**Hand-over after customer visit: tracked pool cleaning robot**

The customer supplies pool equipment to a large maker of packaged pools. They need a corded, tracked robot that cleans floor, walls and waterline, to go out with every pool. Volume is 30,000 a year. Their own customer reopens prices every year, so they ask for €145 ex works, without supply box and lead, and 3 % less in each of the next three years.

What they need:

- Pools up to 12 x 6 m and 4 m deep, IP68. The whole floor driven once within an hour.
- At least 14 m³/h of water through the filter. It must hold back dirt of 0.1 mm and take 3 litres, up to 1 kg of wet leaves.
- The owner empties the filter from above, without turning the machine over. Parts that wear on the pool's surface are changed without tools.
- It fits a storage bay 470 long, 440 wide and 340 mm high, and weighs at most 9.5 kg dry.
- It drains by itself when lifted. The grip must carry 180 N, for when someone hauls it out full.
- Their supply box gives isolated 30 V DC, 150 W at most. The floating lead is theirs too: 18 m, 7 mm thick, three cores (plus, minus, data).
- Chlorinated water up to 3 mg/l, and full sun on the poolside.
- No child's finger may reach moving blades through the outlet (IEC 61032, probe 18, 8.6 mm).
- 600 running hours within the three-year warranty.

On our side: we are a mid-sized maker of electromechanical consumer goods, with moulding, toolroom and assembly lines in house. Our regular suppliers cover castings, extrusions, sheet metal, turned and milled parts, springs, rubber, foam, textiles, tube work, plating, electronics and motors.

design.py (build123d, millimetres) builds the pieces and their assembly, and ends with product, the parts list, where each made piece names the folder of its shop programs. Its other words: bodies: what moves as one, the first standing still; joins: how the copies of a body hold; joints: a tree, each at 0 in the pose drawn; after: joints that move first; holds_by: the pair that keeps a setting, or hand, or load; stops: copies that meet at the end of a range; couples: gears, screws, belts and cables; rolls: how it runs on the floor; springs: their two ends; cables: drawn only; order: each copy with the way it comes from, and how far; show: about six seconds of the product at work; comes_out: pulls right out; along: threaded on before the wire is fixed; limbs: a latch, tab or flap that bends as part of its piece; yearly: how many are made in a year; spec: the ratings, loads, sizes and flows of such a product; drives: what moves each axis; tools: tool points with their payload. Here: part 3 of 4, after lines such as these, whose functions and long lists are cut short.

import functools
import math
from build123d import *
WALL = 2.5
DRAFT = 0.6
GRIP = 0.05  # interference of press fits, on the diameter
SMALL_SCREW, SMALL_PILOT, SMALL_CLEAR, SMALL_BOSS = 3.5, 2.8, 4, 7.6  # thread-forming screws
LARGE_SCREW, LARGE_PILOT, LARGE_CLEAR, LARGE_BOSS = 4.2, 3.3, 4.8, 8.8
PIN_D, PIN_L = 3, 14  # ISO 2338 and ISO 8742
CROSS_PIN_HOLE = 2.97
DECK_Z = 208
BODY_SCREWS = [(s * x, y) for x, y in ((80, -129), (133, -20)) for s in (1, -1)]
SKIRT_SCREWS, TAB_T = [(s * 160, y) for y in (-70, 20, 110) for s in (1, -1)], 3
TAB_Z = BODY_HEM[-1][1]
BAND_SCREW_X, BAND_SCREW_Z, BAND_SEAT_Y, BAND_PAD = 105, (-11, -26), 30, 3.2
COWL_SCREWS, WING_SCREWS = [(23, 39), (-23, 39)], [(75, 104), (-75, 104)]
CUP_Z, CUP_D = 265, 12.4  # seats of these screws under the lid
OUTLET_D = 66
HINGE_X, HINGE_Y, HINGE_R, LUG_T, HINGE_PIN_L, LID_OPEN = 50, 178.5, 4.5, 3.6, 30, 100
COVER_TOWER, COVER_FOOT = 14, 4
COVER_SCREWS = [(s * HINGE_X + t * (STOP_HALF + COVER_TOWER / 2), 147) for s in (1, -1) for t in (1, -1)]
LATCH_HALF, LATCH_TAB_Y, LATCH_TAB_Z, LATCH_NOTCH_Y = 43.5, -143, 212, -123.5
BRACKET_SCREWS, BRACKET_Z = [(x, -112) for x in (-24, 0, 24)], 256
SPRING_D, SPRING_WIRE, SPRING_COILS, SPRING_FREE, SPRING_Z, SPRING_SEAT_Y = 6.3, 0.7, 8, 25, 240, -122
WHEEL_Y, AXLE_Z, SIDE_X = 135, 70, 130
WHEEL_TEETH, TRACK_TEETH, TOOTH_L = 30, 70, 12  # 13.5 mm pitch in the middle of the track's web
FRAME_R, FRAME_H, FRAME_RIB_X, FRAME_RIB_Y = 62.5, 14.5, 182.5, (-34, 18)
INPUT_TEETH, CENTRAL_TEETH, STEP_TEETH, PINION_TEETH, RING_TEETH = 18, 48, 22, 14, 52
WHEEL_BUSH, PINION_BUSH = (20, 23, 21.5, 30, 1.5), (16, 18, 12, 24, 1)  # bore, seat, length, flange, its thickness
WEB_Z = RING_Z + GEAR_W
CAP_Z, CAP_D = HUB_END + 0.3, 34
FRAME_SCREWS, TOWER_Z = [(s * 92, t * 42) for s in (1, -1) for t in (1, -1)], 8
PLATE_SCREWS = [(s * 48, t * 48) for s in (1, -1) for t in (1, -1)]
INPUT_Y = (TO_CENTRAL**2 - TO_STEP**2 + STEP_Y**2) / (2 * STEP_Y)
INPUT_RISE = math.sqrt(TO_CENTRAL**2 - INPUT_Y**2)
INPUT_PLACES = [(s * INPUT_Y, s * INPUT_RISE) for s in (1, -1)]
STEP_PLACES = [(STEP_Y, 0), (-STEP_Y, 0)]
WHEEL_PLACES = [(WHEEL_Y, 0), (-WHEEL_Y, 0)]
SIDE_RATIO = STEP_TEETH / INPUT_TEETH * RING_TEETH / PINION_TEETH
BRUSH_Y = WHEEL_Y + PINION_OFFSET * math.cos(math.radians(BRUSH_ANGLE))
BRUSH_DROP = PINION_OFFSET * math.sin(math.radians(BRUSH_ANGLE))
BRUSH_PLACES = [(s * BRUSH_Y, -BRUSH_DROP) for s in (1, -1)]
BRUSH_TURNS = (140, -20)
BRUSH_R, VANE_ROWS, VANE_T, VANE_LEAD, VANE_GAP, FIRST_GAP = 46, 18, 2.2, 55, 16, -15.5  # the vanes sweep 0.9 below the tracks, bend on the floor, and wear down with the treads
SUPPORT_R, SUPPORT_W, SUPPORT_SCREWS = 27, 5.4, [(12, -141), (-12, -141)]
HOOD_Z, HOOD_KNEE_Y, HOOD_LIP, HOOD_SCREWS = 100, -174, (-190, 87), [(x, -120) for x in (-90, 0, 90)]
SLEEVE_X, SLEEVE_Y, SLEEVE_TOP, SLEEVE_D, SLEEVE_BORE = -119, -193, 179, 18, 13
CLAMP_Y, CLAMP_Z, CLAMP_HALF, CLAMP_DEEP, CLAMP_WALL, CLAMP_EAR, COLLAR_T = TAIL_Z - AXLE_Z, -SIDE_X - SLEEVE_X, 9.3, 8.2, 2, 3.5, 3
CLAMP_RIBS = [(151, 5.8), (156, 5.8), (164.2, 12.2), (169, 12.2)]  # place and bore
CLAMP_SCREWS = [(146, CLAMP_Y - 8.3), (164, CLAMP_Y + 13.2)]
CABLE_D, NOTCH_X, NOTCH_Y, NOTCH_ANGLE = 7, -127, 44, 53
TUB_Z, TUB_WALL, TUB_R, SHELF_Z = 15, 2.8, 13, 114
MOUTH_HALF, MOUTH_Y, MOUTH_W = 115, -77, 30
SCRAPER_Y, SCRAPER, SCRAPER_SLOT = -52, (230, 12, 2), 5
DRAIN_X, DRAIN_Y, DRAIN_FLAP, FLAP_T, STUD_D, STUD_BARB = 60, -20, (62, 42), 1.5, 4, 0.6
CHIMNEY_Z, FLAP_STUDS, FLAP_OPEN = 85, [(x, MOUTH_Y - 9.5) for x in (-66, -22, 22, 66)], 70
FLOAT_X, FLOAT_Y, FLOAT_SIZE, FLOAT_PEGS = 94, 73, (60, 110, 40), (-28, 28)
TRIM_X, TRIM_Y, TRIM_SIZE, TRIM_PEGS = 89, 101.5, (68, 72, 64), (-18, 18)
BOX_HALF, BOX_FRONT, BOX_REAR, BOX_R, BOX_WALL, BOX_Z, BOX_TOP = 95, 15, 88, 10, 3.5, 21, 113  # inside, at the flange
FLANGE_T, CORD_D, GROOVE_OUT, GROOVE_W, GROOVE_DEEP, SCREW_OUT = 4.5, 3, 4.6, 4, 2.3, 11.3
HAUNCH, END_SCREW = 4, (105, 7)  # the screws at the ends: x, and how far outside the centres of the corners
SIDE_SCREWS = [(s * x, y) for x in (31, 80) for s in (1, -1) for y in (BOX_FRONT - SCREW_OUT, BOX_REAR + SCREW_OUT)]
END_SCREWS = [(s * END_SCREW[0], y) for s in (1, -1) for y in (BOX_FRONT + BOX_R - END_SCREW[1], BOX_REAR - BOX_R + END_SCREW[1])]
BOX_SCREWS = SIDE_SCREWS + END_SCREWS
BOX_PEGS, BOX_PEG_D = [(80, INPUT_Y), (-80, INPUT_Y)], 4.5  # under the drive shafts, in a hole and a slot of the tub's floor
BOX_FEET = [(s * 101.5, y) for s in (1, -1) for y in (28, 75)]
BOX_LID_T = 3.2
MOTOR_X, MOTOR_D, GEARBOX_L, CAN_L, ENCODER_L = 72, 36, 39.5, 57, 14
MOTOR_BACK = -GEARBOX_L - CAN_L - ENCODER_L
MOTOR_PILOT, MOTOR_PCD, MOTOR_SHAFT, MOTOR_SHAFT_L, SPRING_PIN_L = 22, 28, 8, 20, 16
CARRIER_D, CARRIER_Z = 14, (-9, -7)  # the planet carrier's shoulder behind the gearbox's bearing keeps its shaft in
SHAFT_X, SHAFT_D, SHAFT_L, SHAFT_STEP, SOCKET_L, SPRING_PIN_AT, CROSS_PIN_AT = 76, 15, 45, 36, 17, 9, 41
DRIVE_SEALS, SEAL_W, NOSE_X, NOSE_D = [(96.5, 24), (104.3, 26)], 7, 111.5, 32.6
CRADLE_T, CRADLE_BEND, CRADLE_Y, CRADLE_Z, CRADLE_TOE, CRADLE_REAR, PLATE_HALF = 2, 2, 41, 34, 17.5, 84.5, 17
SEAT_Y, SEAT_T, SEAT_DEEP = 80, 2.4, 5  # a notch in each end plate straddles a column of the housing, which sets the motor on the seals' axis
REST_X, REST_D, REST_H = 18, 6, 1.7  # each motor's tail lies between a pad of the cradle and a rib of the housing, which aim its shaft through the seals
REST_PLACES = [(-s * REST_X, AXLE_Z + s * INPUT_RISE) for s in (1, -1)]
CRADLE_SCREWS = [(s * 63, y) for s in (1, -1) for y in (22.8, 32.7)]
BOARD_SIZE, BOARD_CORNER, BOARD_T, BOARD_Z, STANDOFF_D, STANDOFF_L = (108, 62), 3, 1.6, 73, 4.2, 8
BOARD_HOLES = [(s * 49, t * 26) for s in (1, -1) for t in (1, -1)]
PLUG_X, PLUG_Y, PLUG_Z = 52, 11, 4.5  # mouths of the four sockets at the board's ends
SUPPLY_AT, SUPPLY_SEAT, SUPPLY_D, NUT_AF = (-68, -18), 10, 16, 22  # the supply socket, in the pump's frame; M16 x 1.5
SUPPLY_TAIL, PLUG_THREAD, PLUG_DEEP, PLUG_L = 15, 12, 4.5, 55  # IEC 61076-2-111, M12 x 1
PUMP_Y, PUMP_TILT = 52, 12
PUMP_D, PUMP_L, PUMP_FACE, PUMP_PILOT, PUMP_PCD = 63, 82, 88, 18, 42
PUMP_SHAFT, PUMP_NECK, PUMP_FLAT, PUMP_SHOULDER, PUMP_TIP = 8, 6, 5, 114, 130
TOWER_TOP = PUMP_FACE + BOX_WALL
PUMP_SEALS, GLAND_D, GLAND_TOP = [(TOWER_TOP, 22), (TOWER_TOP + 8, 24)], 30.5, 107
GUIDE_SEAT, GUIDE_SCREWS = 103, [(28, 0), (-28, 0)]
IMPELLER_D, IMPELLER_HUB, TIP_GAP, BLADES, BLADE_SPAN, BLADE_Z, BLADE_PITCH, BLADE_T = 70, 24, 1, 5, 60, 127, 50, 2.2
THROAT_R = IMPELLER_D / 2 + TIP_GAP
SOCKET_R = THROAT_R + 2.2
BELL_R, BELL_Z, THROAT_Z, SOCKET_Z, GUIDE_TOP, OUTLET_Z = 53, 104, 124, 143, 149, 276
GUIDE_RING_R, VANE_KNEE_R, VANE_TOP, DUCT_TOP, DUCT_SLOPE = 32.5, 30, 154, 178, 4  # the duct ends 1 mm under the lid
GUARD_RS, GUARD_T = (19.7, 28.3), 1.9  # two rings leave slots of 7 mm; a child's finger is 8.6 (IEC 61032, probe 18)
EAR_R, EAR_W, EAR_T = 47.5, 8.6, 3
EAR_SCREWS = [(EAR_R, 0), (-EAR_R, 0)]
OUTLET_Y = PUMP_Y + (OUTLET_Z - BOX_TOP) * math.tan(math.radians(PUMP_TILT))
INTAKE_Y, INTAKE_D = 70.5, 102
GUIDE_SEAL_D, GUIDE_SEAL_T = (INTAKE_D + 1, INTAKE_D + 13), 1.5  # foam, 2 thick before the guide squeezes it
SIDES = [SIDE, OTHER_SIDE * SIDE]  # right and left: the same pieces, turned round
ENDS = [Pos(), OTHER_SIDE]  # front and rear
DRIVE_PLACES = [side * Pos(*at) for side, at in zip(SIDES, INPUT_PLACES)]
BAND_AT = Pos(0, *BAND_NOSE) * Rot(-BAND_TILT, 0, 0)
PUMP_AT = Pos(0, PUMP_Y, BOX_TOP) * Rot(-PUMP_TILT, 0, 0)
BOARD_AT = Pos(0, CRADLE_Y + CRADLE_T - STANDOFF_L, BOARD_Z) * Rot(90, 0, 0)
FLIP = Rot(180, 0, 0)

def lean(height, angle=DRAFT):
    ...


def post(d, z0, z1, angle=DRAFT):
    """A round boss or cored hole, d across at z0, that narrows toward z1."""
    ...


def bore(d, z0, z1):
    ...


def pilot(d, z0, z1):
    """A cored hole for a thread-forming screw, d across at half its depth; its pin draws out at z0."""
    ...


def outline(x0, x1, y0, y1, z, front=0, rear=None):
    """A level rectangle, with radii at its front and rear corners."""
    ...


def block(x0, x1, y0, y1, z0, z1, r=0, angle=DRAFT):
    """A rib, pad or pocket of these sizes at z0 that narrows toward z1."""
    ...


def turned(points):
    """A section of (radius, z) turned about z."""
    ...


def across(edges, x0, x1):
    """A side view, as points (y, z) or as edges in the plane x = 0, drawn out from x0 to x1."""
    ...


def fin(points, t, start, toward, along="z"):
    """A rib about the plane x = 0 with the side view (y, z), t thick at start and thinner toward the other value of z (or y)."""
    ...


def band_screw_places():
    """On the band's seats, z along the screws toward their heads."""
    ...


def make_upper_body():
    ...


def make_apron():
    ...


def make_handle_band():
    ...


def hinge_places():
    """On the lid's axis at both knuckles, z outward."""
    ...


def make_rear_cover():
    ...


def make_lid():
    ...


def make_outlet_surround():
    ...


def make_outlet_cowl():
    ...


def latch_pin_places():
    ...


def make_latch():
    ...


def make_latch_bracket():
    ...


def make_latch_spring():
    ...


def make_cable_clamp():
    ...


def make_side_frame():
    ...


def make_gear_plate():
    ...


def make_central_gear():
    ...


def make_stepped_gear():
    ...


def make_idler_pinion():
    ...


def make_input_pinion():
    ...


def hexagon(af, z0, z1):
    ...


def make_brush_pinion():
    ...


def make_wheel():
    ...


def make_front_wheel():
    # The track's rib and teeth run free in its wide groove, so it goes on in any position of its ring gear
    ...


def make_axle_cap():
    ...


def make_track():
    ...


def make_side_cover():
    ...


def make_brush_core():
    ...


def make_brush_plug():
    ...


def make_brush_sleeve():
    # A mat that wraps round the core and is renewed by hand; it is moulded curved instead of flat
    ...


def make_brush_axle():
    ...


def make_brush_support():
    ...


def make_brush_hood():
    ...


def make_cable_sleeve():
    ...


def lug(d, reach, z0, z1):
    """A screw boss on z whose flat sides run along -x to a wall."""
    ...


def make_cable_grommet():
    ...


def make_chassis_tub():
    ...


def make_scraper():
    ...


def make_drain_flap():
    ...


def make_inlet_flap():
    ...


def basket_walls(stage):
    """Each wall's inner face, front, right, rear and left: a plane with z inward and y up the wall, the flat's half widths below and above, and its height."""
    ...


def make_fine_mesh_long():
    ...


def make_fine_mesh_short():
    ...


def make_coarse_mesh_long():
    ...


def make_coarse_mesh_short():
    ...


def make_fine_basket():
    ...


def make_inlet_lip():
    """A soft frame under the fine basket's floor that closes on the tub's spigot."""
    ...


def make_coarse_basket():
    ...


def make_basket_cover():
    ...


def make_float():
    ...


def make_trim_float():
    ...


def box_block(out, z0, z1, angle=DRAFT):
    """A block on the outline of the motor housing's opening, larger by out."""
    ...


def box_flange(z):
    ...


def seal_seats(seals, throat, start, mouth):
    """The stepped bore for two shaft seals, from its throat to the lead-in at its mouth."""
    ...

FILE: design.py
def make_motor_housing():
    under, floor = BOX_TOP - FLANGE_T, BOX_Z + BOX_WALL
    to_side, sole = Pos(0, 0, -SIDE_X), TUB_Z + TUB_WALL
    gusset = fin([(-SCREW_OUT + 2, under), (-2.6, under), (-2.8, under - 7), (-SCREW_OUT + 2, under - 16)], 2.2, under, under - 16)
    with BuildPart() as housing:
        add([box_block(BOX_WALL, BOX_TOP, BOX_Z), Solid.extrude(Face(box_flange(under)), (0, 0, FLANGE_T))])
        add(box_block(BOX_WALL + HAUNCH, under, under - HAUNCH - 0.5, 45))  # haunch under the O-ring's groove
        turns = [180 if y < BOX_FRONT else 0 for _, y in SIDE_SCREWS] + [math.copysign(90, -x) for x, _ in END_SCREWS]
        with Locations(*[Pos(*at) * Rot(0, 0, turn) for at, turn in zip(BOX_SCREWS, turns)]):
            add([post(SMALL_BOSS, under, under - 7), gusset])
        with Locations(*[Pos(fx, fy) * Rot(0, 0, 0 if fx > 0 else 180) for fx, fy in BOX_FEET]):
            add(lug(LARGE_BOSS - 0.6, 5, sole + 14, sole))
        with Locations(*BOX_PEGS):
            add([post(BOX_PEG_D + 0.1, BOX_Z, TUB_Z + 1), post(BOX_PEG_D - 0.05, TUB_Z + 1, TUB_Z + 0.3, 40)])
        with Locations(*[place * to_side for place in DRIVE_PLACES]):  # noses that carry the seals
            add(post(NOSE_D, BOX_HALF, NOSE_X))
        add(box_block(0, BOX_TOP, floor), mode=Mode.SUBTRACT)
        add(box_block(GROOVE_OUT + GROOVE_W / 2, BOX_TOP, BOX_TOP - GROOVE_DEEP, 0).cut(box_block(GROOVE_OUT - GROOVE_W / 2, BOX_TOP, under, 0)), mode=Mode.SUBTRACT)
        with Locations(*[place * to_side for place in DRIVE_PLACES]):
            add(seal_seats(DRIVE_SEALS, SHAFT_D + 2, BOX_HALF - 3, NOSE_X), mode=Mode.SUBTRACT)
        for side in (1, -1):  # columns under the cradle's end plates
            x, top, front = side * (MOTOR_X + CRADLE_T / 2), AXLE_Z + side * INPUT_RISE - PLATE_HALF + SEAT_DEEP, SEAT_Y - SEAT_T / 2
            add([block(x - 4, x + 4, front, front + SEAT_T, top, floor, angle=-DRAFT), block(x - 0.9, x + 0.9, SEAT_Y, BOX_REAR + 1, top - SEAT_DEEP - 0.5, floor, angle=-DRAFT)])
        face, knee = INPUT_Y + MOTOR_D / 2, AXLE_Z + INPUT_RISE + 3
        with Locations(*[(x, 0) for x, _ in REST_PLACES]):  # ribs behind the motors, with a lead-in
            add(fin([(face, floor), (face, knee), (BOX_REAR + 1, knee + 12), (BOX_REAR + 1, floor)], 3.2, floor, knee))
        with Locations(*CRADLE_SCREWS):
            add(post(SMALL_BOSS + 0.3, floor, CRADLE_Z))
            add(pilot(SMALL_PILOT, CRADLE_Z, floor), mode=Mode.SUBTRACT)
        with Locations(*BOX_SCREWS):
            add(pilot(SMALL_PILOT, BOX_TOP, under - 7), mode=Mode.SUBTRACT)
        with Locations(*BOX_FEET):
            add(pilot(LARGE_PILOT, sole, sole + 14), mode=Mode.SUBTRACT)
    return housing.part


def bolt_circle(pcd, first=45):
    return [(pcd / 2 * math.cos(math.radians(first + 90 * k)), pcd / 2 * math.sin(math.radians(first + 90 * k))) for k in range(4)]


def under_level(z):
    """In the pump's frame: all that lies below a height above the floor."""
    return PUMP_AT.inverse() * block(-300, 300, -300, 400, z - 300, z, angle=0)


def make_motor_cover():
    to_pump, tilt = PUMP_AT.inverse(), math.cos(math.radians(PUMP_TILT))
    room = PUMP_D + 1.2 + 2 * lean(PUMP_FACE + 12)
    with BuildPart() as cover:
        add(Solid.extrude(Face(to_pump * box_flange(BOX_TOP)), (0, 0, BOX_LID_T / tilt)))
        add([post(room + 2 * BOX_LID_T, -12, TOWER_TOP), post(GLAND_D, TOWER_TOP, GLAND_TOP)])
        with Locations(SUPPLY_AT):
            add(hexagon(NUT_AF + 7.4, -12, SUPPLY_SEAT))
        with Locations(*[(0, y) for y in (-18, 18)]):  # ribs
            add(block(20, BOX_HALF + 4, -1.2, 1.2, -10, 12))
        add(block(-BOX_HALF - 4, -20, 16.8, 19.2, -10, 12))
        line = lambda out, up: Pos(0, 0, up) * (to_pump * outline(-BOX_HALF - out, BOX_HALF + out, BOX_FRONT - out, BOX_REAR + out, BOX_TOP + 1, BOX_R + out))
        outer, inner = (Solid.make_loft([line(GROOVE_OUT + s * 1.2, 0), line(GROOVE_OUT + s * 1.05, 12)], ruled=True) for s in (1, -1))
        add(outer.cut(inner))  # a rim over the O-ring keeps the cover flat between its screws
        with Locations(*GUIDE_SCREWS):
            add(post(SMALL_BOSS + 0.3, TOWER_TOP, GUIDE_SEAT))
            add(pilot(SMALL_PILOT, GUIDE_SEAT, TOWER_TOP), mode=Mode.SUBTRACT)
        add([under_level(BOX_TOP), post(room, -12, PUMP_FACE), seal_seats(PUMP_SEALS, PUMP_PILOT + 0.15, PUMP_FACE, GLAND_TOP)], mode=Mode.SUBTRACT)
        with Locations(SUPPLY_AT):  # a hexagon holds the nut while the socket is tightened from outside
            add([hexagon(NUT_AF + 0.7, -12, SUPPLY_SEAT - WALL), bore(SUPPLY_D + 0.2, 0, SUPPLY_SEAT)], mode=Mode.SUBTRACT)
        with Locations(*bolt_circle(PUMP_PCD)):  # O-rings seal under the heads
            add([bore(4.3, PUMP_FACE, TOWER_TOP), bore(7.4, TOWER_TOP - 1.25, TOWER_TOP)], mode=Mode.SUBTRACT)
        with Locations(*[(to_pump * Pos(x, y, BOX_TOP + BOX_LID_T / 2)).position for x, y in BOX_SCREWS]):
            add(bore(SMALL_CLEAR + 0.5, -4, 4), mode=Mode.SUBTRACT)
    return cover.part


def flap_outline(side):
    """The cradle's end plate for the right (1) or left (-1) gearmotor, as (y, z)."""
    z, y = AXLE_Z + side * INPUT_RISE, CRADLE_Y + CRADLE_T + CRADLE_BEND
    low, high, neck = z - PLATE_HALF, z + PLATE_HALF, max(z - PLATE_HALF, CRADLE_Z + CRADLE_T + CRADLE_BEND + 3)
    half = SEAT_T / 2 + 0.1
    notch = [(SEAT_Y - half - 0.6, low), (SEAT_Y - half, low + 1.2), (SEAT_Y - half, low + SEAT_DEEP), (SEAT_Y + half, low + SEAT_DEEP), (SEAT_Y + half, low + 1.2), (SEAT_Y + half + 0.6, low)]
    return [(y, neck), *([(y + 2, neck), (y + 5, low)] if neck > low else []), *notch, (CRADLE_REAR, low), (CRADLE_REAR, high - 6), (CRADLE_REAR - 6, high), (y, high)]


def motor_opening():
    """An octagon round a gearmotor's pilot with four slots for its M3 screws, as (x, y, corner radius)."""
    flat, tip, w = MOTOR_PILOT / 2 + 0.05, MOTOR_PCD / 2 + 1.8, 1.7
    corner = flat * math.tan(math.pi / 8)
    quarter = [(flat, -corner, 0), (flat, -w, 0), (tip, -w, 1.6), (tip, w, 1.6), (flat, w, 0), (flat, corner, 0)]
    return [(*tuple(Vector(u, v).rotate(Axis.Z, 45 + 90 * k))[:2], r) for k in range(4) for u, v, r in quarter]


def make_motor_cradle():
    t, r = CRADLE_T, CRADLE_BEND
    half, knee, back = MOTOR_X - r, CRADLE_Z + t + r, CRADLE_Y + t
    top = flap_outline(1)[-1][1]
    with BuildSketch(Plane.XY.offset(MOTOR_X - SIDE_X)) as punch:
        Polygon(*[(x, y) for x, y, _ in motor_opening()], align=None)
        fillet(vertices().sort_by_distance((0, 0, 0))[-8:], motor_opening()[2][2])
    opening = extrude(punch.sketch, amount=t)
    with BuildPart() as cradle:
        add([block(-half, half, CRADLE_Y, back, knee, top, angle=0), block(-half, half, CRADLE_TOE, CRADLE_Y - r, CRADLE_Z, CRADLE_Z + t, angle=0)])
        add(Solid.revolve(Face(outline(-half, half, CRADLE_Y, back, knee)), -90, Axis((0, CRADLE_Y - r, knee), (1, 0, 0))))
        for s in (1, -1):
            shape = flap_outline(s)
            root = Face(Wire.make_polygon([(s * half, y, z) for y, z in ((CRADLE_Y, shape[0][1]), (back, shape[0][1]), (back, shape[-1][1]), (CRADLE_Y, shape[-1][1]))]))
            add([Solid.revolve(root, 90, Axis((s * half, back + r, 0), (0, 0, s))), across(shape, s * MOTOR_X, s * (MOTOR_X + t))])
        with Locations(*DRIVE_PLACES):
            add(opening, mode=Mode.SUBTRACT)
        with Locations(*[Pos(x, back, z) * Rot(-90, 0, 0) for x, z in REST_PLACES]):  # embossed pads
            add(post(REST_D + 2 * REST_H, 0, REST_H, 45))
            add(post(REST_D + 2 * REST_H, -t, REST_H - t, 45), mode=Mode.SUBTRACT)
        with Locations(*[BOARD_AT * Pos(x, y) for x, y in BOARD_HOLES]):
            add(bore(STANDOFF_D, 0, -STANDOFF_L), mode=Mode.SUBTRACT)
        with Locations(*CRADLE_SCREWS):
            add(bore(SMALL_CLEAR + 0.3, CRADLE_Z, CRADLE_Z + t), mode=Mode.SUBTRACT)
    return cradle.part


def make_output_shaft():
    r, neck = SHAFT_D / 2, MOTOR_SHAFT / 2
    drill = neck - 0.1
    point = SOCKET_L + 1 + drill / math.tan(math.radians(70))
    with BuildPart() as shaft:
        add(turned([(neck + 0.5, 0), (r - 0.5, 0), (r, 0.5), (r, SHAFT_STEP - 1), (r - 0.5, SHAFT_STEP), (neck, SHAFT_STEP), (neck, SHAFT_L - 0.5), (neck - 0.5, SHAFT_L), (0, SHAFT_L), (0, point), (drill, SOCKET_L + 1), (drill, SOCKET_L), (neck, SOCKET_L), (neck, 0.5)]))
        with Locations(Pos(0, 0, SPRING_PIN_AT) * Rot(0, 90, 0)):
            add(bore(PIN_D, -r, r), mode=Mode.SUBTRACT)
        with Locations(Pos(0, 0, CROSS_PIN_AT) * Rot(0, 90, 0)):
            add(bore(CROSS_PIN_HOLE, -r, r), mode=Mode.SUBTRACT)
    return shaft.part


def make_control_board():
    with BuildPart() as board:
        with BuildSketch():
            RectangleRounded(*BOARD_SIZE, BOARD_CORNER)
            with Locations(*BOARD_HOLES):
                Circle(1.6, mode=Mode.SUBTRACT)
        extrude(amount=BOARD_T)
    return board.part


def blade_loft(r0, r1, below, above, floor=None):
    """A screw surface that lifts the water when it turns anticlockwise seen from above."""
    sections = []
    for k in range(7):
        a, z = k * BLADE_SPAN / 6, BLADE_Z + BLADE_PITCH * k * BLADE_SPAN / 6 / 360
        low = z - below if floor is None else floor
        sections.append(Rot(0, 0, -a) * Wire.make_polygon([(r0, 0, low), (r1, 0, low), (r1, 0, z + above), (r0, 0, z + above)]))
    return Solid.make_loft(sections)


def make_impeller():
    r, low, top = IMPELLER_HUB / 2, BLADE_Z - 2, BLADE_Z + 10.5
    with BuildPart() as impeller:
        add([post(IMPELLER_HUB, BLADE_Z + 3, low), post(IMPELLER_HUB, BLADE_Z + 3, top)])
        with PolarLocations(0, BLADES):
            add(blade_loft(r - 1, IMPELLER_D / 2, BLADE_T / 2, BLADE_T / 2))
        add([post(IMPELLER_HUB - 4.6, low, PUMP_TIP), post(IMPELLER_HUB - 4.6, top, PUMP_TIP + WALL)], mode=Mode.SUBTRACT)
        add(post(PUMP_NECK + 5.6, PUMP_TIP, PUMP_SHOULDER))
        with BuildSketch(Plane.XY.offset(PUMP_TIP)):  # bore with a flat
            Circle(PUMP_NECK / 2)
            with Locations((PUMP_FLAT, 0)):
                Rectangle(PUMP_NECK, PUMP_NECK, mode=Mode.SUBTRACT)
        extrude(amount=PUMP_SHOULDER - PUMP_TIP, taper=-DRAFT, mode=Mode.SUBTRACT)
        add(bore(3.4, PUMP_TIP, top), mode=Mode.SUBTRACT)
    return impeller.part


def bell_section(d):
    """The inner guide's passage, grown by d, from below."""
    return [(BELL_R + 0.6 + d, 76), (BELL_R + d, BELL_Z + d * 0.4), (THROAT_R + d, THROAT_Z + d * 0.4)]


def make_inner_flow_guide():
    ring = GUIDE_RING_R
    with BuildPart() as guide:
        inside = [*bell_section(0), (THROAT_R + 0.25, SOCKET_Z), (SOCKET_R, SOCKET_Z), (SOCKET_R + 0.1, GUIDE_TOP)]
        outside = [*bell_section(WALL)[:2], (SOCKET_R + 2.2, THROAT_Z - 1.5), (SOCKET_R + 1.9, GUIDE_TOP)]
        add(turned(inside + outside[::-1]))
        with PolarLocations(EAR_R, 2):  # cored bosses for the outer guide's screws
            add([post(SMALL_BOSS - 0.6, SOCKET_Z, BELL_Z + 5, -DRAFT), block(SOCKET_R + 1 - EAR_R, -2.8, -0.7, 0.7, SOCKET_Z, BELL_Z + 5, angle=-DRAFT)])
        add([turned([(0, 76), *bell_section(0), (0, THROAT_Z)]), under_level(DECK_Z + GUIDE_SEAL_T)], mode=Mode.SUBTRACT)
        with PolarLocations(EAR_R, 2):
            add([pilot(SMALL_PILOT, SOCKET_Z, SOCKET_Z - 11.5), post(4.6, BELL_Z + 5, SOCKET_Z - 13.5)], mode=Mode.SUBTRACT)
            add(block(THROAT_R - EAR_R - 2, 0, -EAR_W / 2 - 0.4, EAR_W / 2 + 0.4, GUIDE_TOP + 1, SOCKET_Z), mode=Mode.SUBTRACT)  # notches for its ears
        add(turned([(17, GUIDE_SEAT), (ring, GUIDE_SEAT), (ring, GUIDE_SEAT + WALL), (17, GUIDE_SEAT + WALL)]))
        with PolarLocations(0, 8, 22.5):  # vanes carry the bell
            add(fin([(ring - 9, GUIDE_SEAT + 1), (ring - 9, GUIDE_SEAT), (ring, GUIDE_SEAT - 4), (47.5, 112), (THROAT_R + 1.5, THROAT_Z + 0.5), (THROAT_R - 0.4, THROAT_Z - 0.5), (ring - 0.6, GUIDE_SEAT + 1)], 2.4, THROAT_Z, GUIDE_SEAT))
        with Locations(*GUIDE_SCREWS):
            add(bore(SMALL_CLEAR, GUIDE_SEAT, GUIDE_SEAT + WALL), mode=Mode.SUBTRACT)
        add(block(-3.2, 3.2, -SOCKET_R - 4, -THROAT_R + 2, GUIDE_TOP + 1, SOCKET_Z), mode=Mode.SUBTRACT)  # notch for the outer guide's key
    return guide.part


def make_guide_seal():
    return ring(*GUIDE_SEAL_D, 0, GUIDE_SEAL_T)


def under_outlet(d=0):
    """In the pump's frame: all that lies below the duct's mouth, which slopes with the lid; d lower."""
    return PUMP_AT.inverse() * Pos(0, OUTLET_Y, OUTLET_Z - d) * Rot(DUCT_SLOPE, 0, 0) * block(-300, 300, -300, 300, -300, 0, angle=0)


def make_outer_flow_guide():
    top, r = DUCT_TOP, OUTLET_D / 2
    with BuildPart() as guide:
        add(turned([(THROAT_R - 0.1, SOCKET_Z), (SOCKET_R - 0.15, SOCKET_Z), (SOCKET_R - 0.25, GUIDE_TOP + 1), (r + 1.6, top), (r - 0.6, top), (THROAT_R - 0.2, GUIDE_TOP + 1)]))
        with PolarLocations(0, 7, 360 / 14):  # straightening vanes
            add(fin([(10.5, SOCKET_Z), (THROAT_R + 1, SOCKET_Z), (THROAT_R + 0.8, GUIDE_TOP + 1), (r + 0.4, top), (r - 0.8, top), (VANE_KNEE_R, VANE_TOP), (10.5, VANE_TOP)], 2.1, top, SOCKET_Z))
        add(under_outlet(), mode=Mode.INTERSECT)
        for middle in GUARD_RS:  # finger guard
            add(post(2 * middle + GUARD_T, VANE_TOP, SOCKET_Z).cut(post(2 * middle - GUARD_T + 2 * lean(VANE_TOP - SOCKET_Z), SOCKET_Z, VANE_TOP)))
        add(post(IMPELLER_HUB, VANE_TOP, SOCKET_Z))
        add(post(IMPELLER_HUB - 4.4, SOCKET_Z, VANE_TOP - 2.2), mode=Mode.SUBTRACT)
        add(block(-2.9, 2.9, -SOCKET_R - 2, -THROAT_R - 1, SOCKET_Z, SOCKET_Z + EAR_T))  # key
        with PolarLocations(EAR_R, 2):  # ears: the guard comes off only with a screwdriver
            add(lug(EAR_W, EAR_R - THROAT_R - 1, SOCKET_Z, SOCKET_Z + EAR_T))
            add(bore(SMALL_CLEAR, SOCKET_Z, SOCKET_Z + EAR_T), mode=Mode.SUBTRACT)
    return guide.part


# ---------------------------------------------------------------- Bought parts


def pan_screw(d, length, head, height, point):
    """ISO 7049 and ISO 7045, cross recess; the head bears on z = 0."""
    with BuildPart() as screw:
        add(turned([(0, -length), (d / 10 if point > d / 2 else d / 2 - point * 0.8, -length), (d / 2, point - length), (d / 2, 0), (head / 2, 0), (head / 2, height * 0.5), (head * 0.32, height), (0, height)]))
        with BuildSketch(Plane.XY.offset(height)):
            Rectangle(head * 0.55, d * 0.2)
            Rectangle(d * 0.2, head * 0.55)
        extrude(amount=-height * 0.6, mode=Mode.SUBTRACT)
    return screw.part

def make_small_screw():
    return pan_screw(SMALL_SCREW, 13, 6.6, 2.9, 2.8)


def make_short_screw():
    return pan_screw(SMALL_SCREW, 9.5, 6.6, 2.9, 2.8)


def make_large_screw():
    return pan_screw(LARGE_SCREW, 16, 8, 3.5, 3.4)


def make_m3_screw():
    return pan_screw(3, 8, 5.6, 2.4, 0.4)


def make_m4_screw():
    """DIN 967: its collar bears on the cover all round the O-ring."""
    with BuildPart() as screw:
        add([pan_screw(4, 10, 7.2, 3.1, 0.5), bore(10, 0, 1)])
    return screw.part


def make_spring_pin():
    """ISO 8752, as fitted."""
    with BuildPart() as pin:
        Cylinder(PIN_D / 2, SPRING_PIN_L)
        chamfer(pin.edges().filter_by(GeomType.CIRCLE), 0.6, 0.3)
        Cylinder(PIN_D / 2 - 0.6, SPRING_PIN_L, mode=Mode.SUBTRACT)
        with Locations((0, -PIN_D / 2)):
            Box(0.36, PIN_D, SPRING_PIN_L, mode=Mode.SUBTRACT)
    return pin.part


def dowel(length):
    # The grooves of the hinge and latch pins stand 0.2 mm proud; they are not drawn
    with BuildPart() as pin:
        add(bore(PIN_D, 0, length))
        chamfer(pin.edges().filter_by(GeomType.CIRCLE), 0.3)
    return pin.part


def make_pin():
    return dowel(PIN_L)


def make_hinge_pin():
    return dowel(HINGE_PIN_L)


def ring(inner, outer, z0, z1):
    with BuildPart() as part:
        with BuildSketch(Plane.XY.offset(z0)):
            Circle(outer / 2)
            Circle(inner / 2, mode=Mode.SUBTRACT)
        extrude(amount=z1 - z0)
    return part.part


def make_standoff():
    return ring(3, STANDOFF_D, 0, STANDOFF_L)


def flanged_bush(shaft, seat, length, flange, t):
    r = (seat + GRIP) / 2  # sold oversize for an H7 seat
    with BuildPart() as bush:
        add(turned([(shaft / 2, t - length), (r - 0.4, t - length), (r, t - length + 0.8), (r, 0), (flange / 2, 0), (flange / 2, t), (shaft / 2 + 0.3, t), (shaft / 2, t - 0.3)]))
    return bush.part


def make_wheel_bush():
    return flanged_bush(*WHEEL_BUSH)


def make_pinion_bush():
    return flanged_bush(*PINION_BUSH)


def shaft_seal(shaft, seat):
    """To the sizes of DIN 3760, with a short pressure lip and a second lip behind it; the open side with the spring is at +z."""
    r, h, w = shaft / 2, (seat - shaft) / 2, SEAL_W
    case = [(0.97, 0), (1, 0.1), (1, 0.9), (0.93, 1), (0.76, 1), (0.72, 0.95), (0.72, 0.28)]
    lip = [(0.3, 0.28), (0.25, 0.42), (0.3, 0.56), (0.41, 0.62), (0.41, 0.72), (0.36, 0.88), (0.3, 0.95), (0.23, 0.95), (0, 0.72), (0.16, 0.3), (0, 0.1), (0, 0.04), (0.22, 0)]
    with BuildPart() as seal:
        add(turned([(r + a * h, b * w) for a, b in case] + [(r + a * w, b * w) for a, b in lip]))
    return seal.part


def make_inner_drive_seal():
    return shaft_seal(SHAFT_D, DRIVE_SEALS[0][1])


def make_drive_seal():
    return shaft_seal(SHAFT_D, DRIVE_SEALS[1][1])


def make_inner_pump_seal():
    return shaft_seal(PUMP_SHAFT, PUMP_SEALS[0][1])


def make_pump_seal():
    return shaft_seal(PUMP_SHAFT, PUMP_SEALS[1][1])


def make_screw_o_ring():
    with BuildPart() as o_ring:
        Torus(2.75, 0.75)
    return o_ring.part


def make_box_o_ring():
    path = outline(-BOX_HALF - GROOVE_OUT, BOX_HALF + GROOVE_OUT, BOX_FRONT - GROOVE_OUT, BOX_REAR + GROOVE_OUT, 0, BOX_R + GROOVE_OUT)
    with BuildPart() as o_ring:
        with BuildSketch(Plane(path @ 0, z_dir=path % 0)):
            Circle(CORD_D / 2)
        sweep(path=path)
    return o_ring.part


def make_gearbox():
    with BuildPart() as gearbox:
        add(bore(MOTOR_D, 0, -GEARBOX_L))
        chamfer(gearbox.edges().filter_by(GeomType.CIRCLE), 0.4)
        add(bore(MOTOR_PILOT, 0, 2.5))
        with Locations(*bolt_circle(MOTOR_PCD)):
            add(bore(3, 0, -7), mode=Mode.SUBTRACT)
        add([bore(MOTOR_SHAFT + 0.2, CARRIER_Z[1], 2.5), bore(CARRIER_D + 0.2, CARRIER_Z[0] - 0.1, CARRIER_Z[1] + 0.1)], mode=Mode.SUBTRACT)
    return gearbox.part


def make_drive_motor():
    with BuildPart() as motor:
        add(bore(MOTOR_D - 0.2, -GEARBOX_L, -GEARBOX_L - CAN_L))
        fillet(motor.edges().group_by(Axis.Z)[0], 1)
        add(bore(MOTOR_D * 0.9, -GEARBOX_L - CAN_L, MOTOR_BACK))  # Hall encoder under its cap
        with Locations((0, -7, MOTOR_BACK - 2)):
            Box(15, 5, 5)  # six-way socket
        with Locations((0, -7, MOTOR_BACK - 3)):
            Box(13, 3.6, 4, mode=Mode.SUBTRACT)
    return motor.part


def make_gearbox_shaft():
    with BuildPart() as shaft:
        add([bore(MOTOR_SHAFT, CARRIER_Z[1], MOTOR_SHAFT_L), bore(CARRIER_D, *CARRIER_Z)])
        chamfer(shaft.edges().group_by(Axis.Z)[-1], 0.4)
        with Locations(Pos(0, 0, SHAFT_X + SPRING_PIN_AT - MOTOR_X) * Rot(0, 90, 0)):
            Cylinder(PIN_D / 2, MOTOR_SHAFT, mode=Mode.SUBTRACT)
    return shaft.part


def make_pump_motor():
    back = PUMP_FACE - PUMP_L
    with BuildPart() as motor:
        add(bore(PUMP_D, back, PUMP_FACE))
        chamfer(motor.edges().filter_by(GeomType.CIRCLE), 1)
        add([bore(PUMP_PILOT, PUMP_FACE, PUMP_FACE + 2), bore(20, back, back - 3)])
        with Locations((9, -23, back - 3), (-9, -23, back - 3)):
            Box(4.8, 0.8, 7)  # terminals
        with Locations(*bolt_circle(PUMP_PCD)):
            add(bore(4, PUMP_FACE, PUMP_FACE - 9), mode=Mode.SUBTRACT)
        add(bore(54, back + 8, PUMP_FACE - 12).fuse(bore(PUMP_SHAFT + 0.2, back + 1, PUMP_FACE + 2)), mode=Mode.SUBTRACT)
    return motor.part


def make_pump_rotor():
    back = PUMP_FACE - PUMP_L
    with BuildPart() as rotor:
        add([bore(PUMP_SHAFT, back + 1.3, PUMP_SHOULDER), bore(PUMP_NECK, PUMP_SHOULDER, PUMP_TIP), bore(53, back + 8.3, PUMP_FACE - 12.3)])
        with Locations((PUMP_FLAT, 0, (PUMP_SHOULDER + PUMP_TIP) / 2)):
            Box(PUMP_NECK, PUMP_NECK, PUMP_TIP - PUMP_SHOULDER, mode=Mode.SUBTRACT)
        add(bore(3, PUMP_TIP, PUMP_TIP - 8), mode=Mode.SUBTRACT)
    return rotor.part


def make_supply_socket():
    r, flange = PLUG_THREAD / 2, 4
    with BuildPart() as socket:
        add(turned([(0, -SUPPLY_TAIL), (SUPPLY_D / 2, -SUPPLY_TAIL), (SUPPLY_D / 2, 0), (r, 0), (r, -PLUG_DEEP - 0.5), (0, -PLUG_DEEP - 0.5)]))
        with BuildSketch():  # flange for a 20 mm spanner
            RegularPolygon(10, 6, major_radius=False)
            Circle(r, mode=Mode.SUBTRACT)
        extrude(amount=flange)
        with Locations(*[(2.3 * k, 0, -SUPPLY_TAIL - 2) for k in (-1, 0, 1)]):
            Cylinder(0.7, 4)  # solder cups
    return socket.part


def make_supply_plug():
    r = PLUG_THREAD / 2
    with BuildPart() as body:
        add(turned([(0, 0), (r - 0.4, 0), (r, 0.4), (r, 8.5), (10, 8.5), (10, 14), (9.5, 14), (9.5, PLUG_L - 10), (8.7, PLUG_L - 10), (8.7, PLUG_L - 2), (7, PLUG_L), (0, PLUG_L)]))
        with Locations((0, 0, 11)), PolarLocations(10, 12):
            Box(0.8, 1.6, 7, mode=Mode.SUBTRACT)  # grip of the ring
        add(bore(CABLE_D + 0.2, PLUG_L, PLUG_L - 12), mode=Mode.SUBTRACT)
    return body.part


def make_socket_nut():
    with BuildPart() as nut:
        with BuildSketch():
            RegularPolygon(NUT_AF / 2, 6, major_radius=False)
            Circle(SUPPLY_D / 2, mode=Mode.SUBTRACT)
        extrude(amount=5)
    return nut.part


# ---------------------------------------------------------------- Places of the gears


def meshed(turn, teeth, at, other_teeth, other_at, inside=False):
    """How a gear stands that meshes with another, which stands at turn; inside: one of the two is a ring."""
    a, b = (at, other_at) if not inside or teeth > other_teeth else (other_at, at)
    line = math.degrees(math.atan2(b[1] - a[1], b[0] - a[0]))
    rolled = (turn - line) * teeth / other_teeth
    return line + rolled if inside else line + 180 + 180 / other_teeth - rolled


def gear_train(k):
    """The places of the right (0) or left (1) side's gears; stepped gears, wheels and brushes rear first."""
    place = lambda at, turn: SIDES[k] * Pos(*at) * Rot(0, 0, turn)
    central = meshed(90, INPUT_TEETH, INPUT_PLACES[k], CENTRAL_TEETH, (0, 0))
    idler = meshed(central, CENTRAL_TEETH, (0, 0), INPUT_TEETH, INPUT_PLACES[1 - k])
    train = {"input": [place(INPUT_PLACES[k], 90)], "central": [place((0, 0), central)], "idler": [place(INPUT_PLACES[1 - k], idler)], "stepped": [], "wheel": [], "brush": [], "roller": []}
    for end, pinion in ((k, 90), (1 - k, idler)):
        stepped = meshed(pinion, INPUT_TEETH, INPUT_PLACES[end], STEP_TEETH, STEP_PLACES[end])
        wheel = meshed(stepped, PINION_TEETH, STEP_PLACES[end], RING_TEETH, WHEEL_PLACES[end], True)
        wheel = min((wheel + n * 360 / RING_TEETH for n in range(RING_TEETH)), key=lambda turn: round(abs(math.remainder(turn, 360 / WHEEL_TEETH)), 3))  # the track is laid on to suit the rear wheel
        brush = meshed(wheel, RING_TEETH, WHEEL_PLACES[end], PINION_TEETH, BRUSH_PLACES[end], True)
        brush = min((brush + n * 360 / PINION_TEETH for n in range(PINION_TEETH // 2)), key=lambda turn: abs(math.remainder(turn, 360 / VANE_ROWS)))
        roller = brush + round((BRUSH_TURNS[end] - brush) / 60) * 60  # on the pinion's hexagon
        for name, places, turn in (("stepped", STEP_PLACES, stepped), ("wheel", WHEEL_PLACES, wheel), ("brush", BRUSH_PLACES, brush), ("roller", BRUSH_PLACES, roller)):
            train[name].append(place(places[end], turn))
    return train


GEARS = {name: gear_train(0)[name] + gear_train(1)[name] for name in gear_train(0)}


def on_sides(points, z):
    """Places on both side drives, each side's rear ones first."""
    return [side * Pos(x, y, z) for side, way in zip(SIDES, (1, -1)) for x, y in points[::way]]


def on_drives(x, places=GEARS["input"]):
    """Places on the two motors' axes, x from the middle of the robot."""
    return [place * Pos(0, 0, x - SIDE_X) for place in places]


def from_above(points, z):
    return [Pos(x, y, z) for x, y in points]


def from_below(points, z):
    return [Pos(x, y, z) * FLIP for x, y in points]


def copies(places, piece):
    return [place * piece for place in places]


if __name__ == "__main__":
    small, short, large, m3, pin = make_small_screw(), make_short_screw(), make_large_screw(), make_m3_screw(), make_pin()
    motors, radial = on_drives(MOTOR_X, DRIVE_PLACES), Rot(0, 90, 0)
    assembly = Compound(children=[
        Pos() * make_chassis_tub(),  # Chassis tub-1
        Pos(0, SCRAPER_Y + SCRAPER[2] / 2, TUB_Z - SCRAPER[1] / 2) * Rot(90, 0, 0) * make_scraper(),  # Scraper-1
        *copies(from_above([(DRAIN_X, DRAIN_Y), (-DRAIN_X, DRAIN_Y)], TUB_Z - FLAP_T), make_drain_flap()),  # Drain flap
        *copies(ENDS, make_brush_hood()),  # Brush hood
        *copies([end * place for end in ENDS for place in from_below(HOOD_SCREWS, HOOD_Z)], small),  # Hood screw
        *copies(ENDS, make_brush_support()),  # Brush support
        *copies([end * place for end in ENDS for place in from_below(SUPPORT_SCREWS, HOOD_Z - 3)], small),  # Support screw
        *copies([end * Pos(0, -BRUSH_Y, AXLE_Z - BRUSH_DROP) * radial for end in ENDS], make_brush_axle()),  # Brush axle
        Pos(SLEEVE_X, 0) * make_cable_sleeve(),  # Cable sleeve-1
        Pos() * make_cable_grommet(),  # Cable grommet-1
        SIDES[1] * make_cable_clamp(),  # Cable clamp-1
        *copies([SIDES[1] * place for place in from_below(CLAMP_SCREWS, CLAMP_Z - CLAMP_EAR)], small),  # Clamp screw
        Pos() * make_motor_housing(),  # Motor housing-1
        *copies(from_below(BOX_FEET, TUB_Z), large),  # Foot screw
        Pos() * make_motor_cradle(),  # Motor cradle-1
        *copies(from_above(CRADLE_SCREWS, CRADLE_Z + CRADLE_T), short),  # Cradle screw
        *copies(motors, make_gearbox()),  # Gearbox
        *copies(motors, make_drive_motor()),  # Drive motor
        *copies(on_drives(MOTOR_X), make_gearbox_shaft()),  # Gearbox shaft
        *copies([motor * place for motor in motors for place in from_above(bolt_circle(MOTOR_PCD), CRADLE_T)], m3),  # Motor screw, thread lock
        *copies([BOARD_AT * place for place in from_above(BOARD_HOLES, -STANDOFF_L)], make_standoff()),  # Standoff
        BOARD_AT * make_control_board(),  # Control board-1
        *copies([BOARD_AT * place for place in from_above(BOARD_HOLES, BOARD_T)], m3),  # Board screw
        *copies(on_drives(DRIVE_SEALS[0][0], DRIVE_PLACES), make_inner_drive_seal()),  # Inner drive seal
        *copies(on_drives(DRIVE_SEALS[1][0], DRIVE_PLACES), make_drive_seal()),  # Drive seal
        *copies(on_drives(SHAFT_X), make_output_shaft()),  # Output shaft
        *copies([place * radial for place in on_drives(SHAFT_X + SPRING_PIN_AT)], make_spring_pin()),  # Spring pin
        *copies([place * radial * Pos(0, 0, -PIN_L / 2) for place in on_drives(SHAFT_X + CROSS_PIN_AT)], pin),  # Drive pin
        Pos(0, 0, BOX_TOP - GROOVE_DEEP / 2) * make_box_o_ring(),  # Housing O-ring-1
        PUMP_AT * make_motor_cover(),  # Motor cover-1
        *copies(from_above(BOX_SCREWS, BOX_TOP + BOX_LID_T), small),  # Flange screw
        PUMP_AT * make_pump_motor(),  # Pump motor-1
        PUMP_AT * make_pump_rotor(),  # Pump rotor-1
        PUMP_AT * Pos(0, 0, PUMP_SEALS[0][0]) * make_inner_pump_seal(),  # Inner pump seal-1
        PUMP_AT * Pos(0, 0, PUMP_SEALS[1][0]) * make_pump_seal(),  # Pump seal-1
        *copies([PUMP_AT * place for place in from_above(bolt_circle(PUMP_PCD), TOWER_TOP - 0.62)], make_screw_o_ring()),  # Screw O-ring
        *copies([PUMP_AT * place for place in from_above(bolt_circle(PUMP_PCD), TOWER_TOP)], make_m4_screw()),  # Pump screw, thread lock
        PUMP_AT * Pos(*SUPPLY_AT, SUPPLY_SEAT) * make_supply_socket(),  # Supply socket-1
        PUMP_AT * Pos(*SUPPLY_AT, SUPPLY_SEAT - PLUG_DEEP) * make_supply_plug(),  # Supply plug-1
        PUMP_AT * Pos(*SUPPLY_AT, SUPPLY_SEAT - WALL) * FLIP * make_socket_nut(),  # Socket nut-1
        Pos(0, INTAKE_Y, DECK_Z) * make_guide_seal(),  # Guide seal-1
        PUMP_AT * make_inner_flow_guide(),  # Inner flow guide-1
        *copies([PUMP_AT * place for place in from_above(GUIDE_SCREWS, GUIDE_SEAT + WALL)], small),  # Guide screw
        PUMP_AT * make_impeller(),  # Impeller-1
        PUMP_AT * Pos(0, 0, PUMP_TIP + WALL) * m3,  # Impeller screw, thread lock-1
        PUMP_AT * make_outer_flow_guide(),  # Outer flow guide-1
        *copies([PUMP_AT * place for place in from_above(EAR_SCREWS, SOCKET_Z + EAR_T)], small),  # Guard screw
        *copies(SIDES, make_side_frame()),  # Side frame
        *copies(on_sides(FRAME_SCREWS, TOWER_Z + WALL), large),  # Frame screw
        *copies(on_sides(BRUSH_PLACES, FRAME_H), make_pinion_bush()),  # Pinion bush
        *copies(GEARS["input"], make_input_pinion()),  # Input pinion
        *copies(GEARS["central"], make_central_gear()),  # Central gear
        *copies(GEARS["idler"], make_idler_pinion()),  # Idler pinion
        *copies(GEARS["stepped"], make_stepped_gear()),  # Stepped gear
        *copies(SIDES, make_gear_plate()),  # Gear plate
        *copies(on_sides(PLATE_SCREWS, FRAME_H), small),  # Plate screw
        *copies(GEARS["brush"], make_brush_pinion()),  # Brush pinion
        *copies(GEARS["roller"], make_brush_core()),  # Brush core
        *copies(GEARS["roller"], make_brush_plug()),  # Brush plug
        *copies(GEARS["roller"], make_brush_sleeve()),  # Brush sleeve
        *copies(GEARS["wheel"][::2], make_wheel()),  # Wheel
        *copies(GEARS["wheel"][1::2], make_front_wheel()),  # Front wheel
        *copies([place * Pos(0, 0, WEB_Z) * FLIP for place in GEARS["wheel"]], make_wheel_bush()),  # Wheel bush
        *copies(on_sides(WHEEL_PLACES, 0), make_axle_cap()),  # Axle cap
        *copies(on_sides(WHEEL_PLACES, CAP_Z + WALL), large),  # Axle screw
        *copies(SIDES, make_track()),  # Track
        *copies(SIDES, make_side_cover()),  # Side cover
        Pos() * make_upper_body(),  # Upper body-1
        *copies(from_above(BODY_SCREWS, DECK_Z), large),  # Body screw
        Pos() * make_apron(),  # Apron-1
        *copies(from_below(SKIRT_SCREWS, TAB_Z), small),  # Skirt screw
        BAND_AT * make_handle_band(),  # Handle band-1
        *copies([BAND_AT * place * Pos(0, 0, BAND_PAD) for place in band_screw_places()], large),  # Band screw
        Pos() * make_rear_cover(),  # Rear cover-1
        *copies(from_above(COVER_SCREWS, DECK_Z + COVER_FOOT), large),  # Cover screw
        *copies(from_above([(FLOAT_X, FLOAT_Y), (-FLOAT_X, FLOAT_Y)], DECK_Z), make_float()),  # Float
        *copies(from_below([(TRIM_X, TRIM_Y), (-TRIM_X, TRIM_Y)], DECK_Z - WALL), make_trim_float()),  # Trim float
        Pos() * make_fine_basket(),  # Fine basket-1
        *copies([wall[0] for wall in basket_walls(0)[::2]], make_fine_mesh_long()),  # Fine mesh long
        *copies([wall[0] for wall in basket_walls(0)[1::2]], make_fine_mesh_short()),  # Fine mesh short
        Pos() * make_coarse_basket(),  # Coarse basket-1
        *copies([wall[0] for wall in basket_walls(1)[::2]], make_coarse_mesh_long()),  # Coarse mesh long
        *copies([wall[0] for wall in basket_walls(1)[1::2]], make_coarse_mesh_short()),  # Coarse mesh short
        Pos(0, MOUTH_Y, CHIMNEY_Z) * make_inlet_flap(),  # Inlet flap-1
        Pos() * make_inlet_lip(),  # Inlet lip-1
        Pos() * make_basket_cover(),  # Basket cover-1
        Pos() * make_lid(),  # Lid-1
        *copies([place * Pos(0, 0, -HINGE_PIN_L / 2) for place in hinge_places()], make_hinge_pin()),  # Hinge pin
        Pos() * make_outlet_surround(),  # Outlet surround-1
        Pos() * make_outlet_cowl(),  # Outlet cowl-1
        *copies(from_below(WING_SCREWS + COWL_SCREWS, CUP_Z), short),  # Trim screw
        Pos() * make_latch_bracket(),  # Latch bracket-1
        *copies(from_below(BRACKET_SCREWS, BRACKET_Z), small),  # Bracket screw
        Pos() * make_latch(),  # Latch-1
        *copies([place * Pos(0, 0, 4 - PIN_L) for place in latch_pin_places()], pin),  # Latch pin
        Pos(0, LATCH_TAB_Y + WALL, SPRING_Z) * Rot(-90, 0, 0) * make_latch_spring(),  # Latch spring-1
    ])


# ---------------------------------------------------------------- Product

UP, DOWN, RIGHT, LEFT, FRONT, REAR = [0, 0, 1], [0, 0, -1], [1, 0, 0], [-1, 0, 0], [0, -1, 0], [0, 1, 0]
GEARMOTOR, GEARMOTOR_NM, GEARMOTOR_RPM, GEAR_YIELD = "planetary gear motor 36 mm, 24 V, 110 rpm, 1.5 N m, encoder, cross-drilled shaft", 1.5, 110, 0.7
PUMP_MOTOR, PUMP_NM, PUMP_RPM = "DC motor 63 mm, 30 V 80 W, 2800 rpm, 0.27 N m, shaft hard-chromed at the seals", 0.27, 2800
WHEELS = ["Wheel-1", "Front wheel-1", "Wheel-2", "Front wheel-2"]
BLACK, GREY, NAVY, CHARCOAL, WHITE = "#15191b plastic", "#52626b plastic", "#232f52 plastic", "#313e45 plastic", "#e8e6df plastic"
STAINLESS = {"finish": "stainless steel", "material": "stainless steel 316"}


def named(piece, *numbers):
    return [f"{piece}-{n}" for n in numbers]


def run(piece, last, first=1):
    return named(piece, *range(first, last + 1))


def point(place, *local):
    return [round(v, 3) for v in (place * Pos(*local)).position]


def way(place, *local):
    return [round(v, 5) for v in (place * Pos(*local)).position - place.position]


def made(name, material, finish, **more):
    return {name: {"folder": name.lower().replace(" ", "_"), "material": material, "finish": finish, **more}}


def screws(size, *names, note=""):
    return {f"{name} screw{note}": {"bought": size, **STAINLESS} for name in names}


def tapped(d, pitch, points, z, depth):
    return [{"male": False, "d": d, "pitch": pitch, "from": [x, y, z], "to": [x, y, z - depth]} for x, y in points]


def put(what, side=None, travel=0, **more):
    return {"put": [what] if isinstance(what, str) else what, **({"from": side, "travel": travel} if side else {}), **more}


def group(name, *steps):
    return {"group": name, "steps": list(steps)}


def hinge(name, place, axis=RIGHT, **more):
    return {"name": name, "type": "hinge", "on": "chassis", "moves": name, "at": point(place, 0, 0, 0), "axis": axis, **more}


def gears(follows, drive, ratio, *between):
    return {"follows": follows, "drive": drive, "ratio": ratio, "between": list(between)}


def side_drive(k):
    """Bodies, joints and couples of the right (0) or left (1) side; the rear wheel is the driven joint."""
    side, n, rear, front = ("right", "left")[k], k + 1, 2 * k + 1, 2 * k + 2
    turning = {
        "motor shaft": ([f"{piece}-{n}" for piece in ("Gearbox shaft", "Output shaft", "Spring pin", "Drive pin", "Input pinion")], GEARS["input"][k]),
        "central gear": ([f"Central gear-{n}"], GEARS["central"][k]),
        "idler": ([f"Idler pinion-{n}"], GEARS["idler"][k]),
    }
    for end, j in (("rear", rear), ("front", front)):
        turning[f"{end} stepped gear"] = [f"Stepped gear-{j}"], GEARS["stepped"][j - 1]
        turning[f"{end} wheel"] = [WHEELS[j - 1], f"Wheel bush-{j}"], GEARS["wheel"][j - 1]
        turning[f"{end} brush"] = [f"Brush {piece}-{j}" for piece in ("pinion", "core", "plug", "sleeve")], GEARS["brush"][j - 1]
    couples = [gears(f"{side} {a}", f"{side} {b}", *rest) for a, b, *rest in (
        ("rear stepped gear", "rear wheel", RING_TEETH / PINION_TEETH, f"Stepped gear-{rear}", f"Wheel-{n}"),
        ("motor shaft", "rear stepped gear", -STEP_TEETH / INPUT_TEETH, f"Input pinion-{n}", f"Stepped gear-{rear}"),
        ("central gear", "motor shaft", -INPUT_TEETH / CENTRAL_TEETH, f"Central gear-{n}", f"Input pinion-{n}"),
        ("idler", "central gear", -CENTRAL_TEETH / INPUT_TEETH, f"Idler pinion-{n}", f"Central gear-{n}"),
        ("front stepped gear", "idler", -INPUT_TEETH / STEP_TEETH, f"Stepped gear-{front}", f"Idler pinion-{n}"),
        ("front wheel", "front stepped gear", PINION_TEETH / RING_TEETH, f"Front wheel-{n}", f"Stepped gear-{front}"),
        ("rear brush", "rear wheel", RING_TEETH / PINION_TEETH, f"Brush pinion-{rear}", f"Wheel-{n}"),
        ("front brush", "front wheel", RING_TEETH / PINION_TEETH, f"Brush pinion-{front}", f"Front wheel-{n}"),
    )]
    couples.append({"follows": f"{side} front wheel", "drive": f"{side} rear wheel", "ratio": 1, "between": [f"Front wheel-{n}", f"Wheel-{n}"], "belt": f"Track-{n}"})
    return {f"{side} {name}": parts for name, (parts, _) in turning.items()}, [hinge(f"{side} {name}", place) for name, (_, place) in turning.items()], couples


def side_steps(k):
    """Brushes, gear case, wheels, track and cover of one side."""
    out, back, n, pair, four = (RIGHT, LEFT)[k], (LEFT, RIGHT)[k], k + 1, (2 * k + 1, 2 * k + 2), range(4 * k + 1, 4 * k + 5)
    steps = []
    for j in pair:
        steps += [group(f"brush {j}", put(f"Brush core-{j}"), put(f"Brush plug-{j}", back, 20)), put(f"@brush {j}", out, 150)]
    entry = [put("Cable sleeve-1", back, 30), put("Cable clamp-1", back, 30), put(run("Clamp screw", 2), back, 40)] if k else []
    steps += [
        group(f"gear case {n}", put(f"Side frame-{n}"), put(named("Pinion bush", *pair), out, 50), put(f"Central gear-{n}", out, 50), put([f"Input pinion-{n}", f"Idler pinion-{n}"], out, 70),
              put(named("Stepped gear", *pair), out, 50), put(f"Gear plate-{n}", out, 50), put(named("Plate screw", *four), out, 50), *entry),
        put(f"@gear case {n}", out, 50), put(named("Frame screw", *four), out, 60), put(named("Brush pinion", *pair), out, 70),
    ]
    for j in pair:
        steps += [group(f"wheel {j}", put(WHEELS[j - 1]), put(f"Wheel bush-{j}", back, 35)), put(f"@wheel {j}", out, 50)]
    return steps + [put(named("Axle cap", *pair), out, 20), put(named("Axle screw", *pair), out, 30), put(f"Track-{n}", out, 60), put(f"Side cover-{n}", out, 30), *[put(f"Brush sleeve-{j}", in_place="wound") for j in pair]]


def basket_steps(name):
    return group(name.lower(), put(f"{name} basket-1"), *[put(f"{name} mesh {size}-{n}", path=[inward, [0, 0, 200]]) for size, n, inward in (("long", 1, [0, 2, 0]), ("long", 2, [0, -2, 0]), ("short", 1, [-8, 0, 0]), ("short", 2, [8, 0, 0]))])


def cable(d, colour, *points):
    return {"d": d, "finish": f"{colour} rubber", "through": [["chassis", list(at), list(along)] for at, along in points]}


def plug(x, y, along=0):
    """One of the two sockets at an end of the board (x, y: 1 or -1), at a contact so far along it."""
    return point(BOARD_AT, x * (PLUG_X - 7), y * PLUG_Y + along, BOARD_T + PLUG_Z)


def loop(side, z):
    """A spare loop of wire in the right (1) or left (-1) end of the motor box, from its inner leg to its outer one."""
    return [([side * 77.5, 48, z], REAR), ([side * 77.5, 66, z], REAR), ([side * 84.5, 73, z], [side, 0, 0]), ([side * 91.5, 66, z], FRONT)]


PUMP_UP, PUMP_DOWN = way(PUMP_AT, 0, 0, 1), way(PUMP_AT, 0, 0, -1)
PLUG_TOP, PLUG_END = (point(PUMP_AT, *SUPPLY_AT, SUPPLY_SEAT - PLUG_DEEP + PLUG_L - z) for z in (0, 12))
CLAMP_EXIT = 1.5 - CLAMP_RIBS[0][0]
MOTOR_PLUGS = [point(motor, 0, -7, MOTOR_BACK - 2) for motor in on_drives(MOTOR_X, DRIVE_PLACES)]
MESHES = {name: [f"{name} mesh {size}-{n}" for size in ("long", "short") for n in (1, 2)] for name in ("Fine", "Coarse")}
RIGHT_SIDE, LEFT_SIDE = side_drive(0), side_drive(1)
TRACK_DRIVE = {"rated": round(GEARMOTOR_NM * SIDE_RATIO * GEAR_YIELD, 1), "peak": round(2 * GEARMOTOR_NM * SIDE_RATIO * GEAR_YIELD, 1), "speed": round(6 * GEARMOTOR_RPM / SIDE_RATIO)}

product = {
    "name": "Tracked pool cleaning robot",
    "yearly": 30000,
    "pieces": {
        **made("Upper body", "ASA", GREY), **made("Apron", "ASA", "#566b78 plastic"), **made("Handle band", "ASA", NAVY), **made("Rear cover", "ASA", GREY),
        **made("Lid", "ASA", "#4cc3cc plastic"), **made("Outlet surround", "ASA", "#3a4a54 plastic"), **made("Outlet cowl", "ASA", NAVY),
        **made("Latch", "ASA", CHARCOAL), **made("Latch bracket", "acetal (POM)", BLACK), **made("Latch spring", "stainless steel 304", "stainless steel"),
        **made("Side frame", "PP-GF30", BLACK), **made("Gear plate", "PP-GF30", BLACK), **made("Side cover", "PP", BLACK), **made("Track", "TPU", "black rubber"),
        **made("Input pinion", "acetal (POM)", WHITE), **made("Central gear", "acetal (POM)", WHITE), **made("Idler pinion", "acetal (POM)", WHITE), **made("Stepped gear", "acetal (POM)", WHITE),
        **made("Wheel", "acetal (POM)", BLACK), **made("Front wheel", "acetal (POM)", BLACK), **made("Axle cap", "acetal (POM)", BLACK), **made("Brush pinion", "acetal (POM)", WHITE),
        **made("Brush core", "PP", CHARCOAL), **made("Brush plug", "acetal (POM)", BLACK), **made("Brush sleeve", "TPE", "#86a5b1 plastic"),
        **made("Brush axle", "stainless steel 316", "stainless steel"), **made("Brush support", "acetal (POM)", BLACK), **made("Brush hood", "PP", BLACK), **made("Cable sleeve", "TPE", "black rubber"), **made("Cable grommet", "TPE", "black rubber"), **made("Cable clamp", "PP-GF30", BLACK),
        **made("Chassis tub", "PP", CHARCOAL), **made("Scraper", "silicone", "grey rubber"), **made("Drain flap", "silicone", "grey rubber"), **made("Inlet flap", "silicone", "grey rubber"), **made("Inlet lip", "TPE", "black rubber"),
        **made("Fine basket", "PP", GREY), **made("Coarse basket", "PP", GREY), **made("Basket cover", "PP", CHARCOAL),
        **made("Float", "foam", "white foam"), **made("Trim float", "foam", "white foam"),  # closed-cell beads; with them the robot weighs about 0.4 kg under water
        **made("Fine mesh long", "fabric", "white fabric"), **made("Fine mesh short", "fabric", "white fabric"),
        **made("Coarse mesh long", "fabric", "white fabric"), **made("Coarse mesh short", "fabric", "white fabric"),
        **made("Motor housing", "PP-GF30", BLACK), **made("Motor cover", "PP-GF30", BLACK), **made("Motor cradle", "galvanised steel DX51D", "zinc steel"),
        **made("Output shaft", "stainless steel 316", "stainless steel"),
        **made("Control board", "FR4", "green plastic"), **made("Impeller", "PP-GF30", BLACK), **made("Inner flow guide", "PP", CHARCOAL), **made("Guide seal", "foam", "white foam"), **made("Outer flow guide", "PP", CHARCOAL),
        **screws("TAPPING 3.5x13", "Hood", "Support", "Flange", "Guide", "Guard", "Clamp", "Plate", "Skirt", "Bracket"), **screws("TAPPING 3.5x9.5", "Cradle", "Trim"),
        **screws("TAPPING 4.2x16", "Foot", "Frame", "Axle", "Body", "Band", "Cover"),
        **screws("ISO7045 M3x8", "Motor", "Impeller", note=", thread lock"), **screws("ISO7045 M3x8", "Board"),
        "Pump screw, thread lock": {"bought": "pan head screw with collar M4 x 10, DIN 967, A4", **STAINLESS, "grams": 2, "threads": [{"male": True, "d": 4, "pitch": 0.7, "from": [0, 0, 0], "to": [0, 0, -10]}]},
        "Drive pin": {"bought": f"ISO2338 {PIN_D}x{PIN_L}", **STAINLESS},
        **{f"{name} pin": {"bought": f"grooved pin {PIN_D} x {length}, centre grooves, ISO 8742, A4", **STAINLESS, "grams": grams} for name, length, grams in (("Hinge", HINGE_PIN_L, 1.7), ("Latch", PIN_L, 0.8))},
        "Standoff": {"bought": "STANDOFF M3x8"},
        "Spring pin": {"bought": f"slotted spring pin {PIN_D} x {SPRING_PIN_L}, heavy, ISO 8752", "finish": "blackened steel", "material": "spring steel", "grams": 0.55},
        "Wheel bush": {"bought": "flanged plain bush 20 x 23 x 21.5, flange 30, plastic", "finish": WHITE, "material": "acetal (POM)", "grams": 3.8},
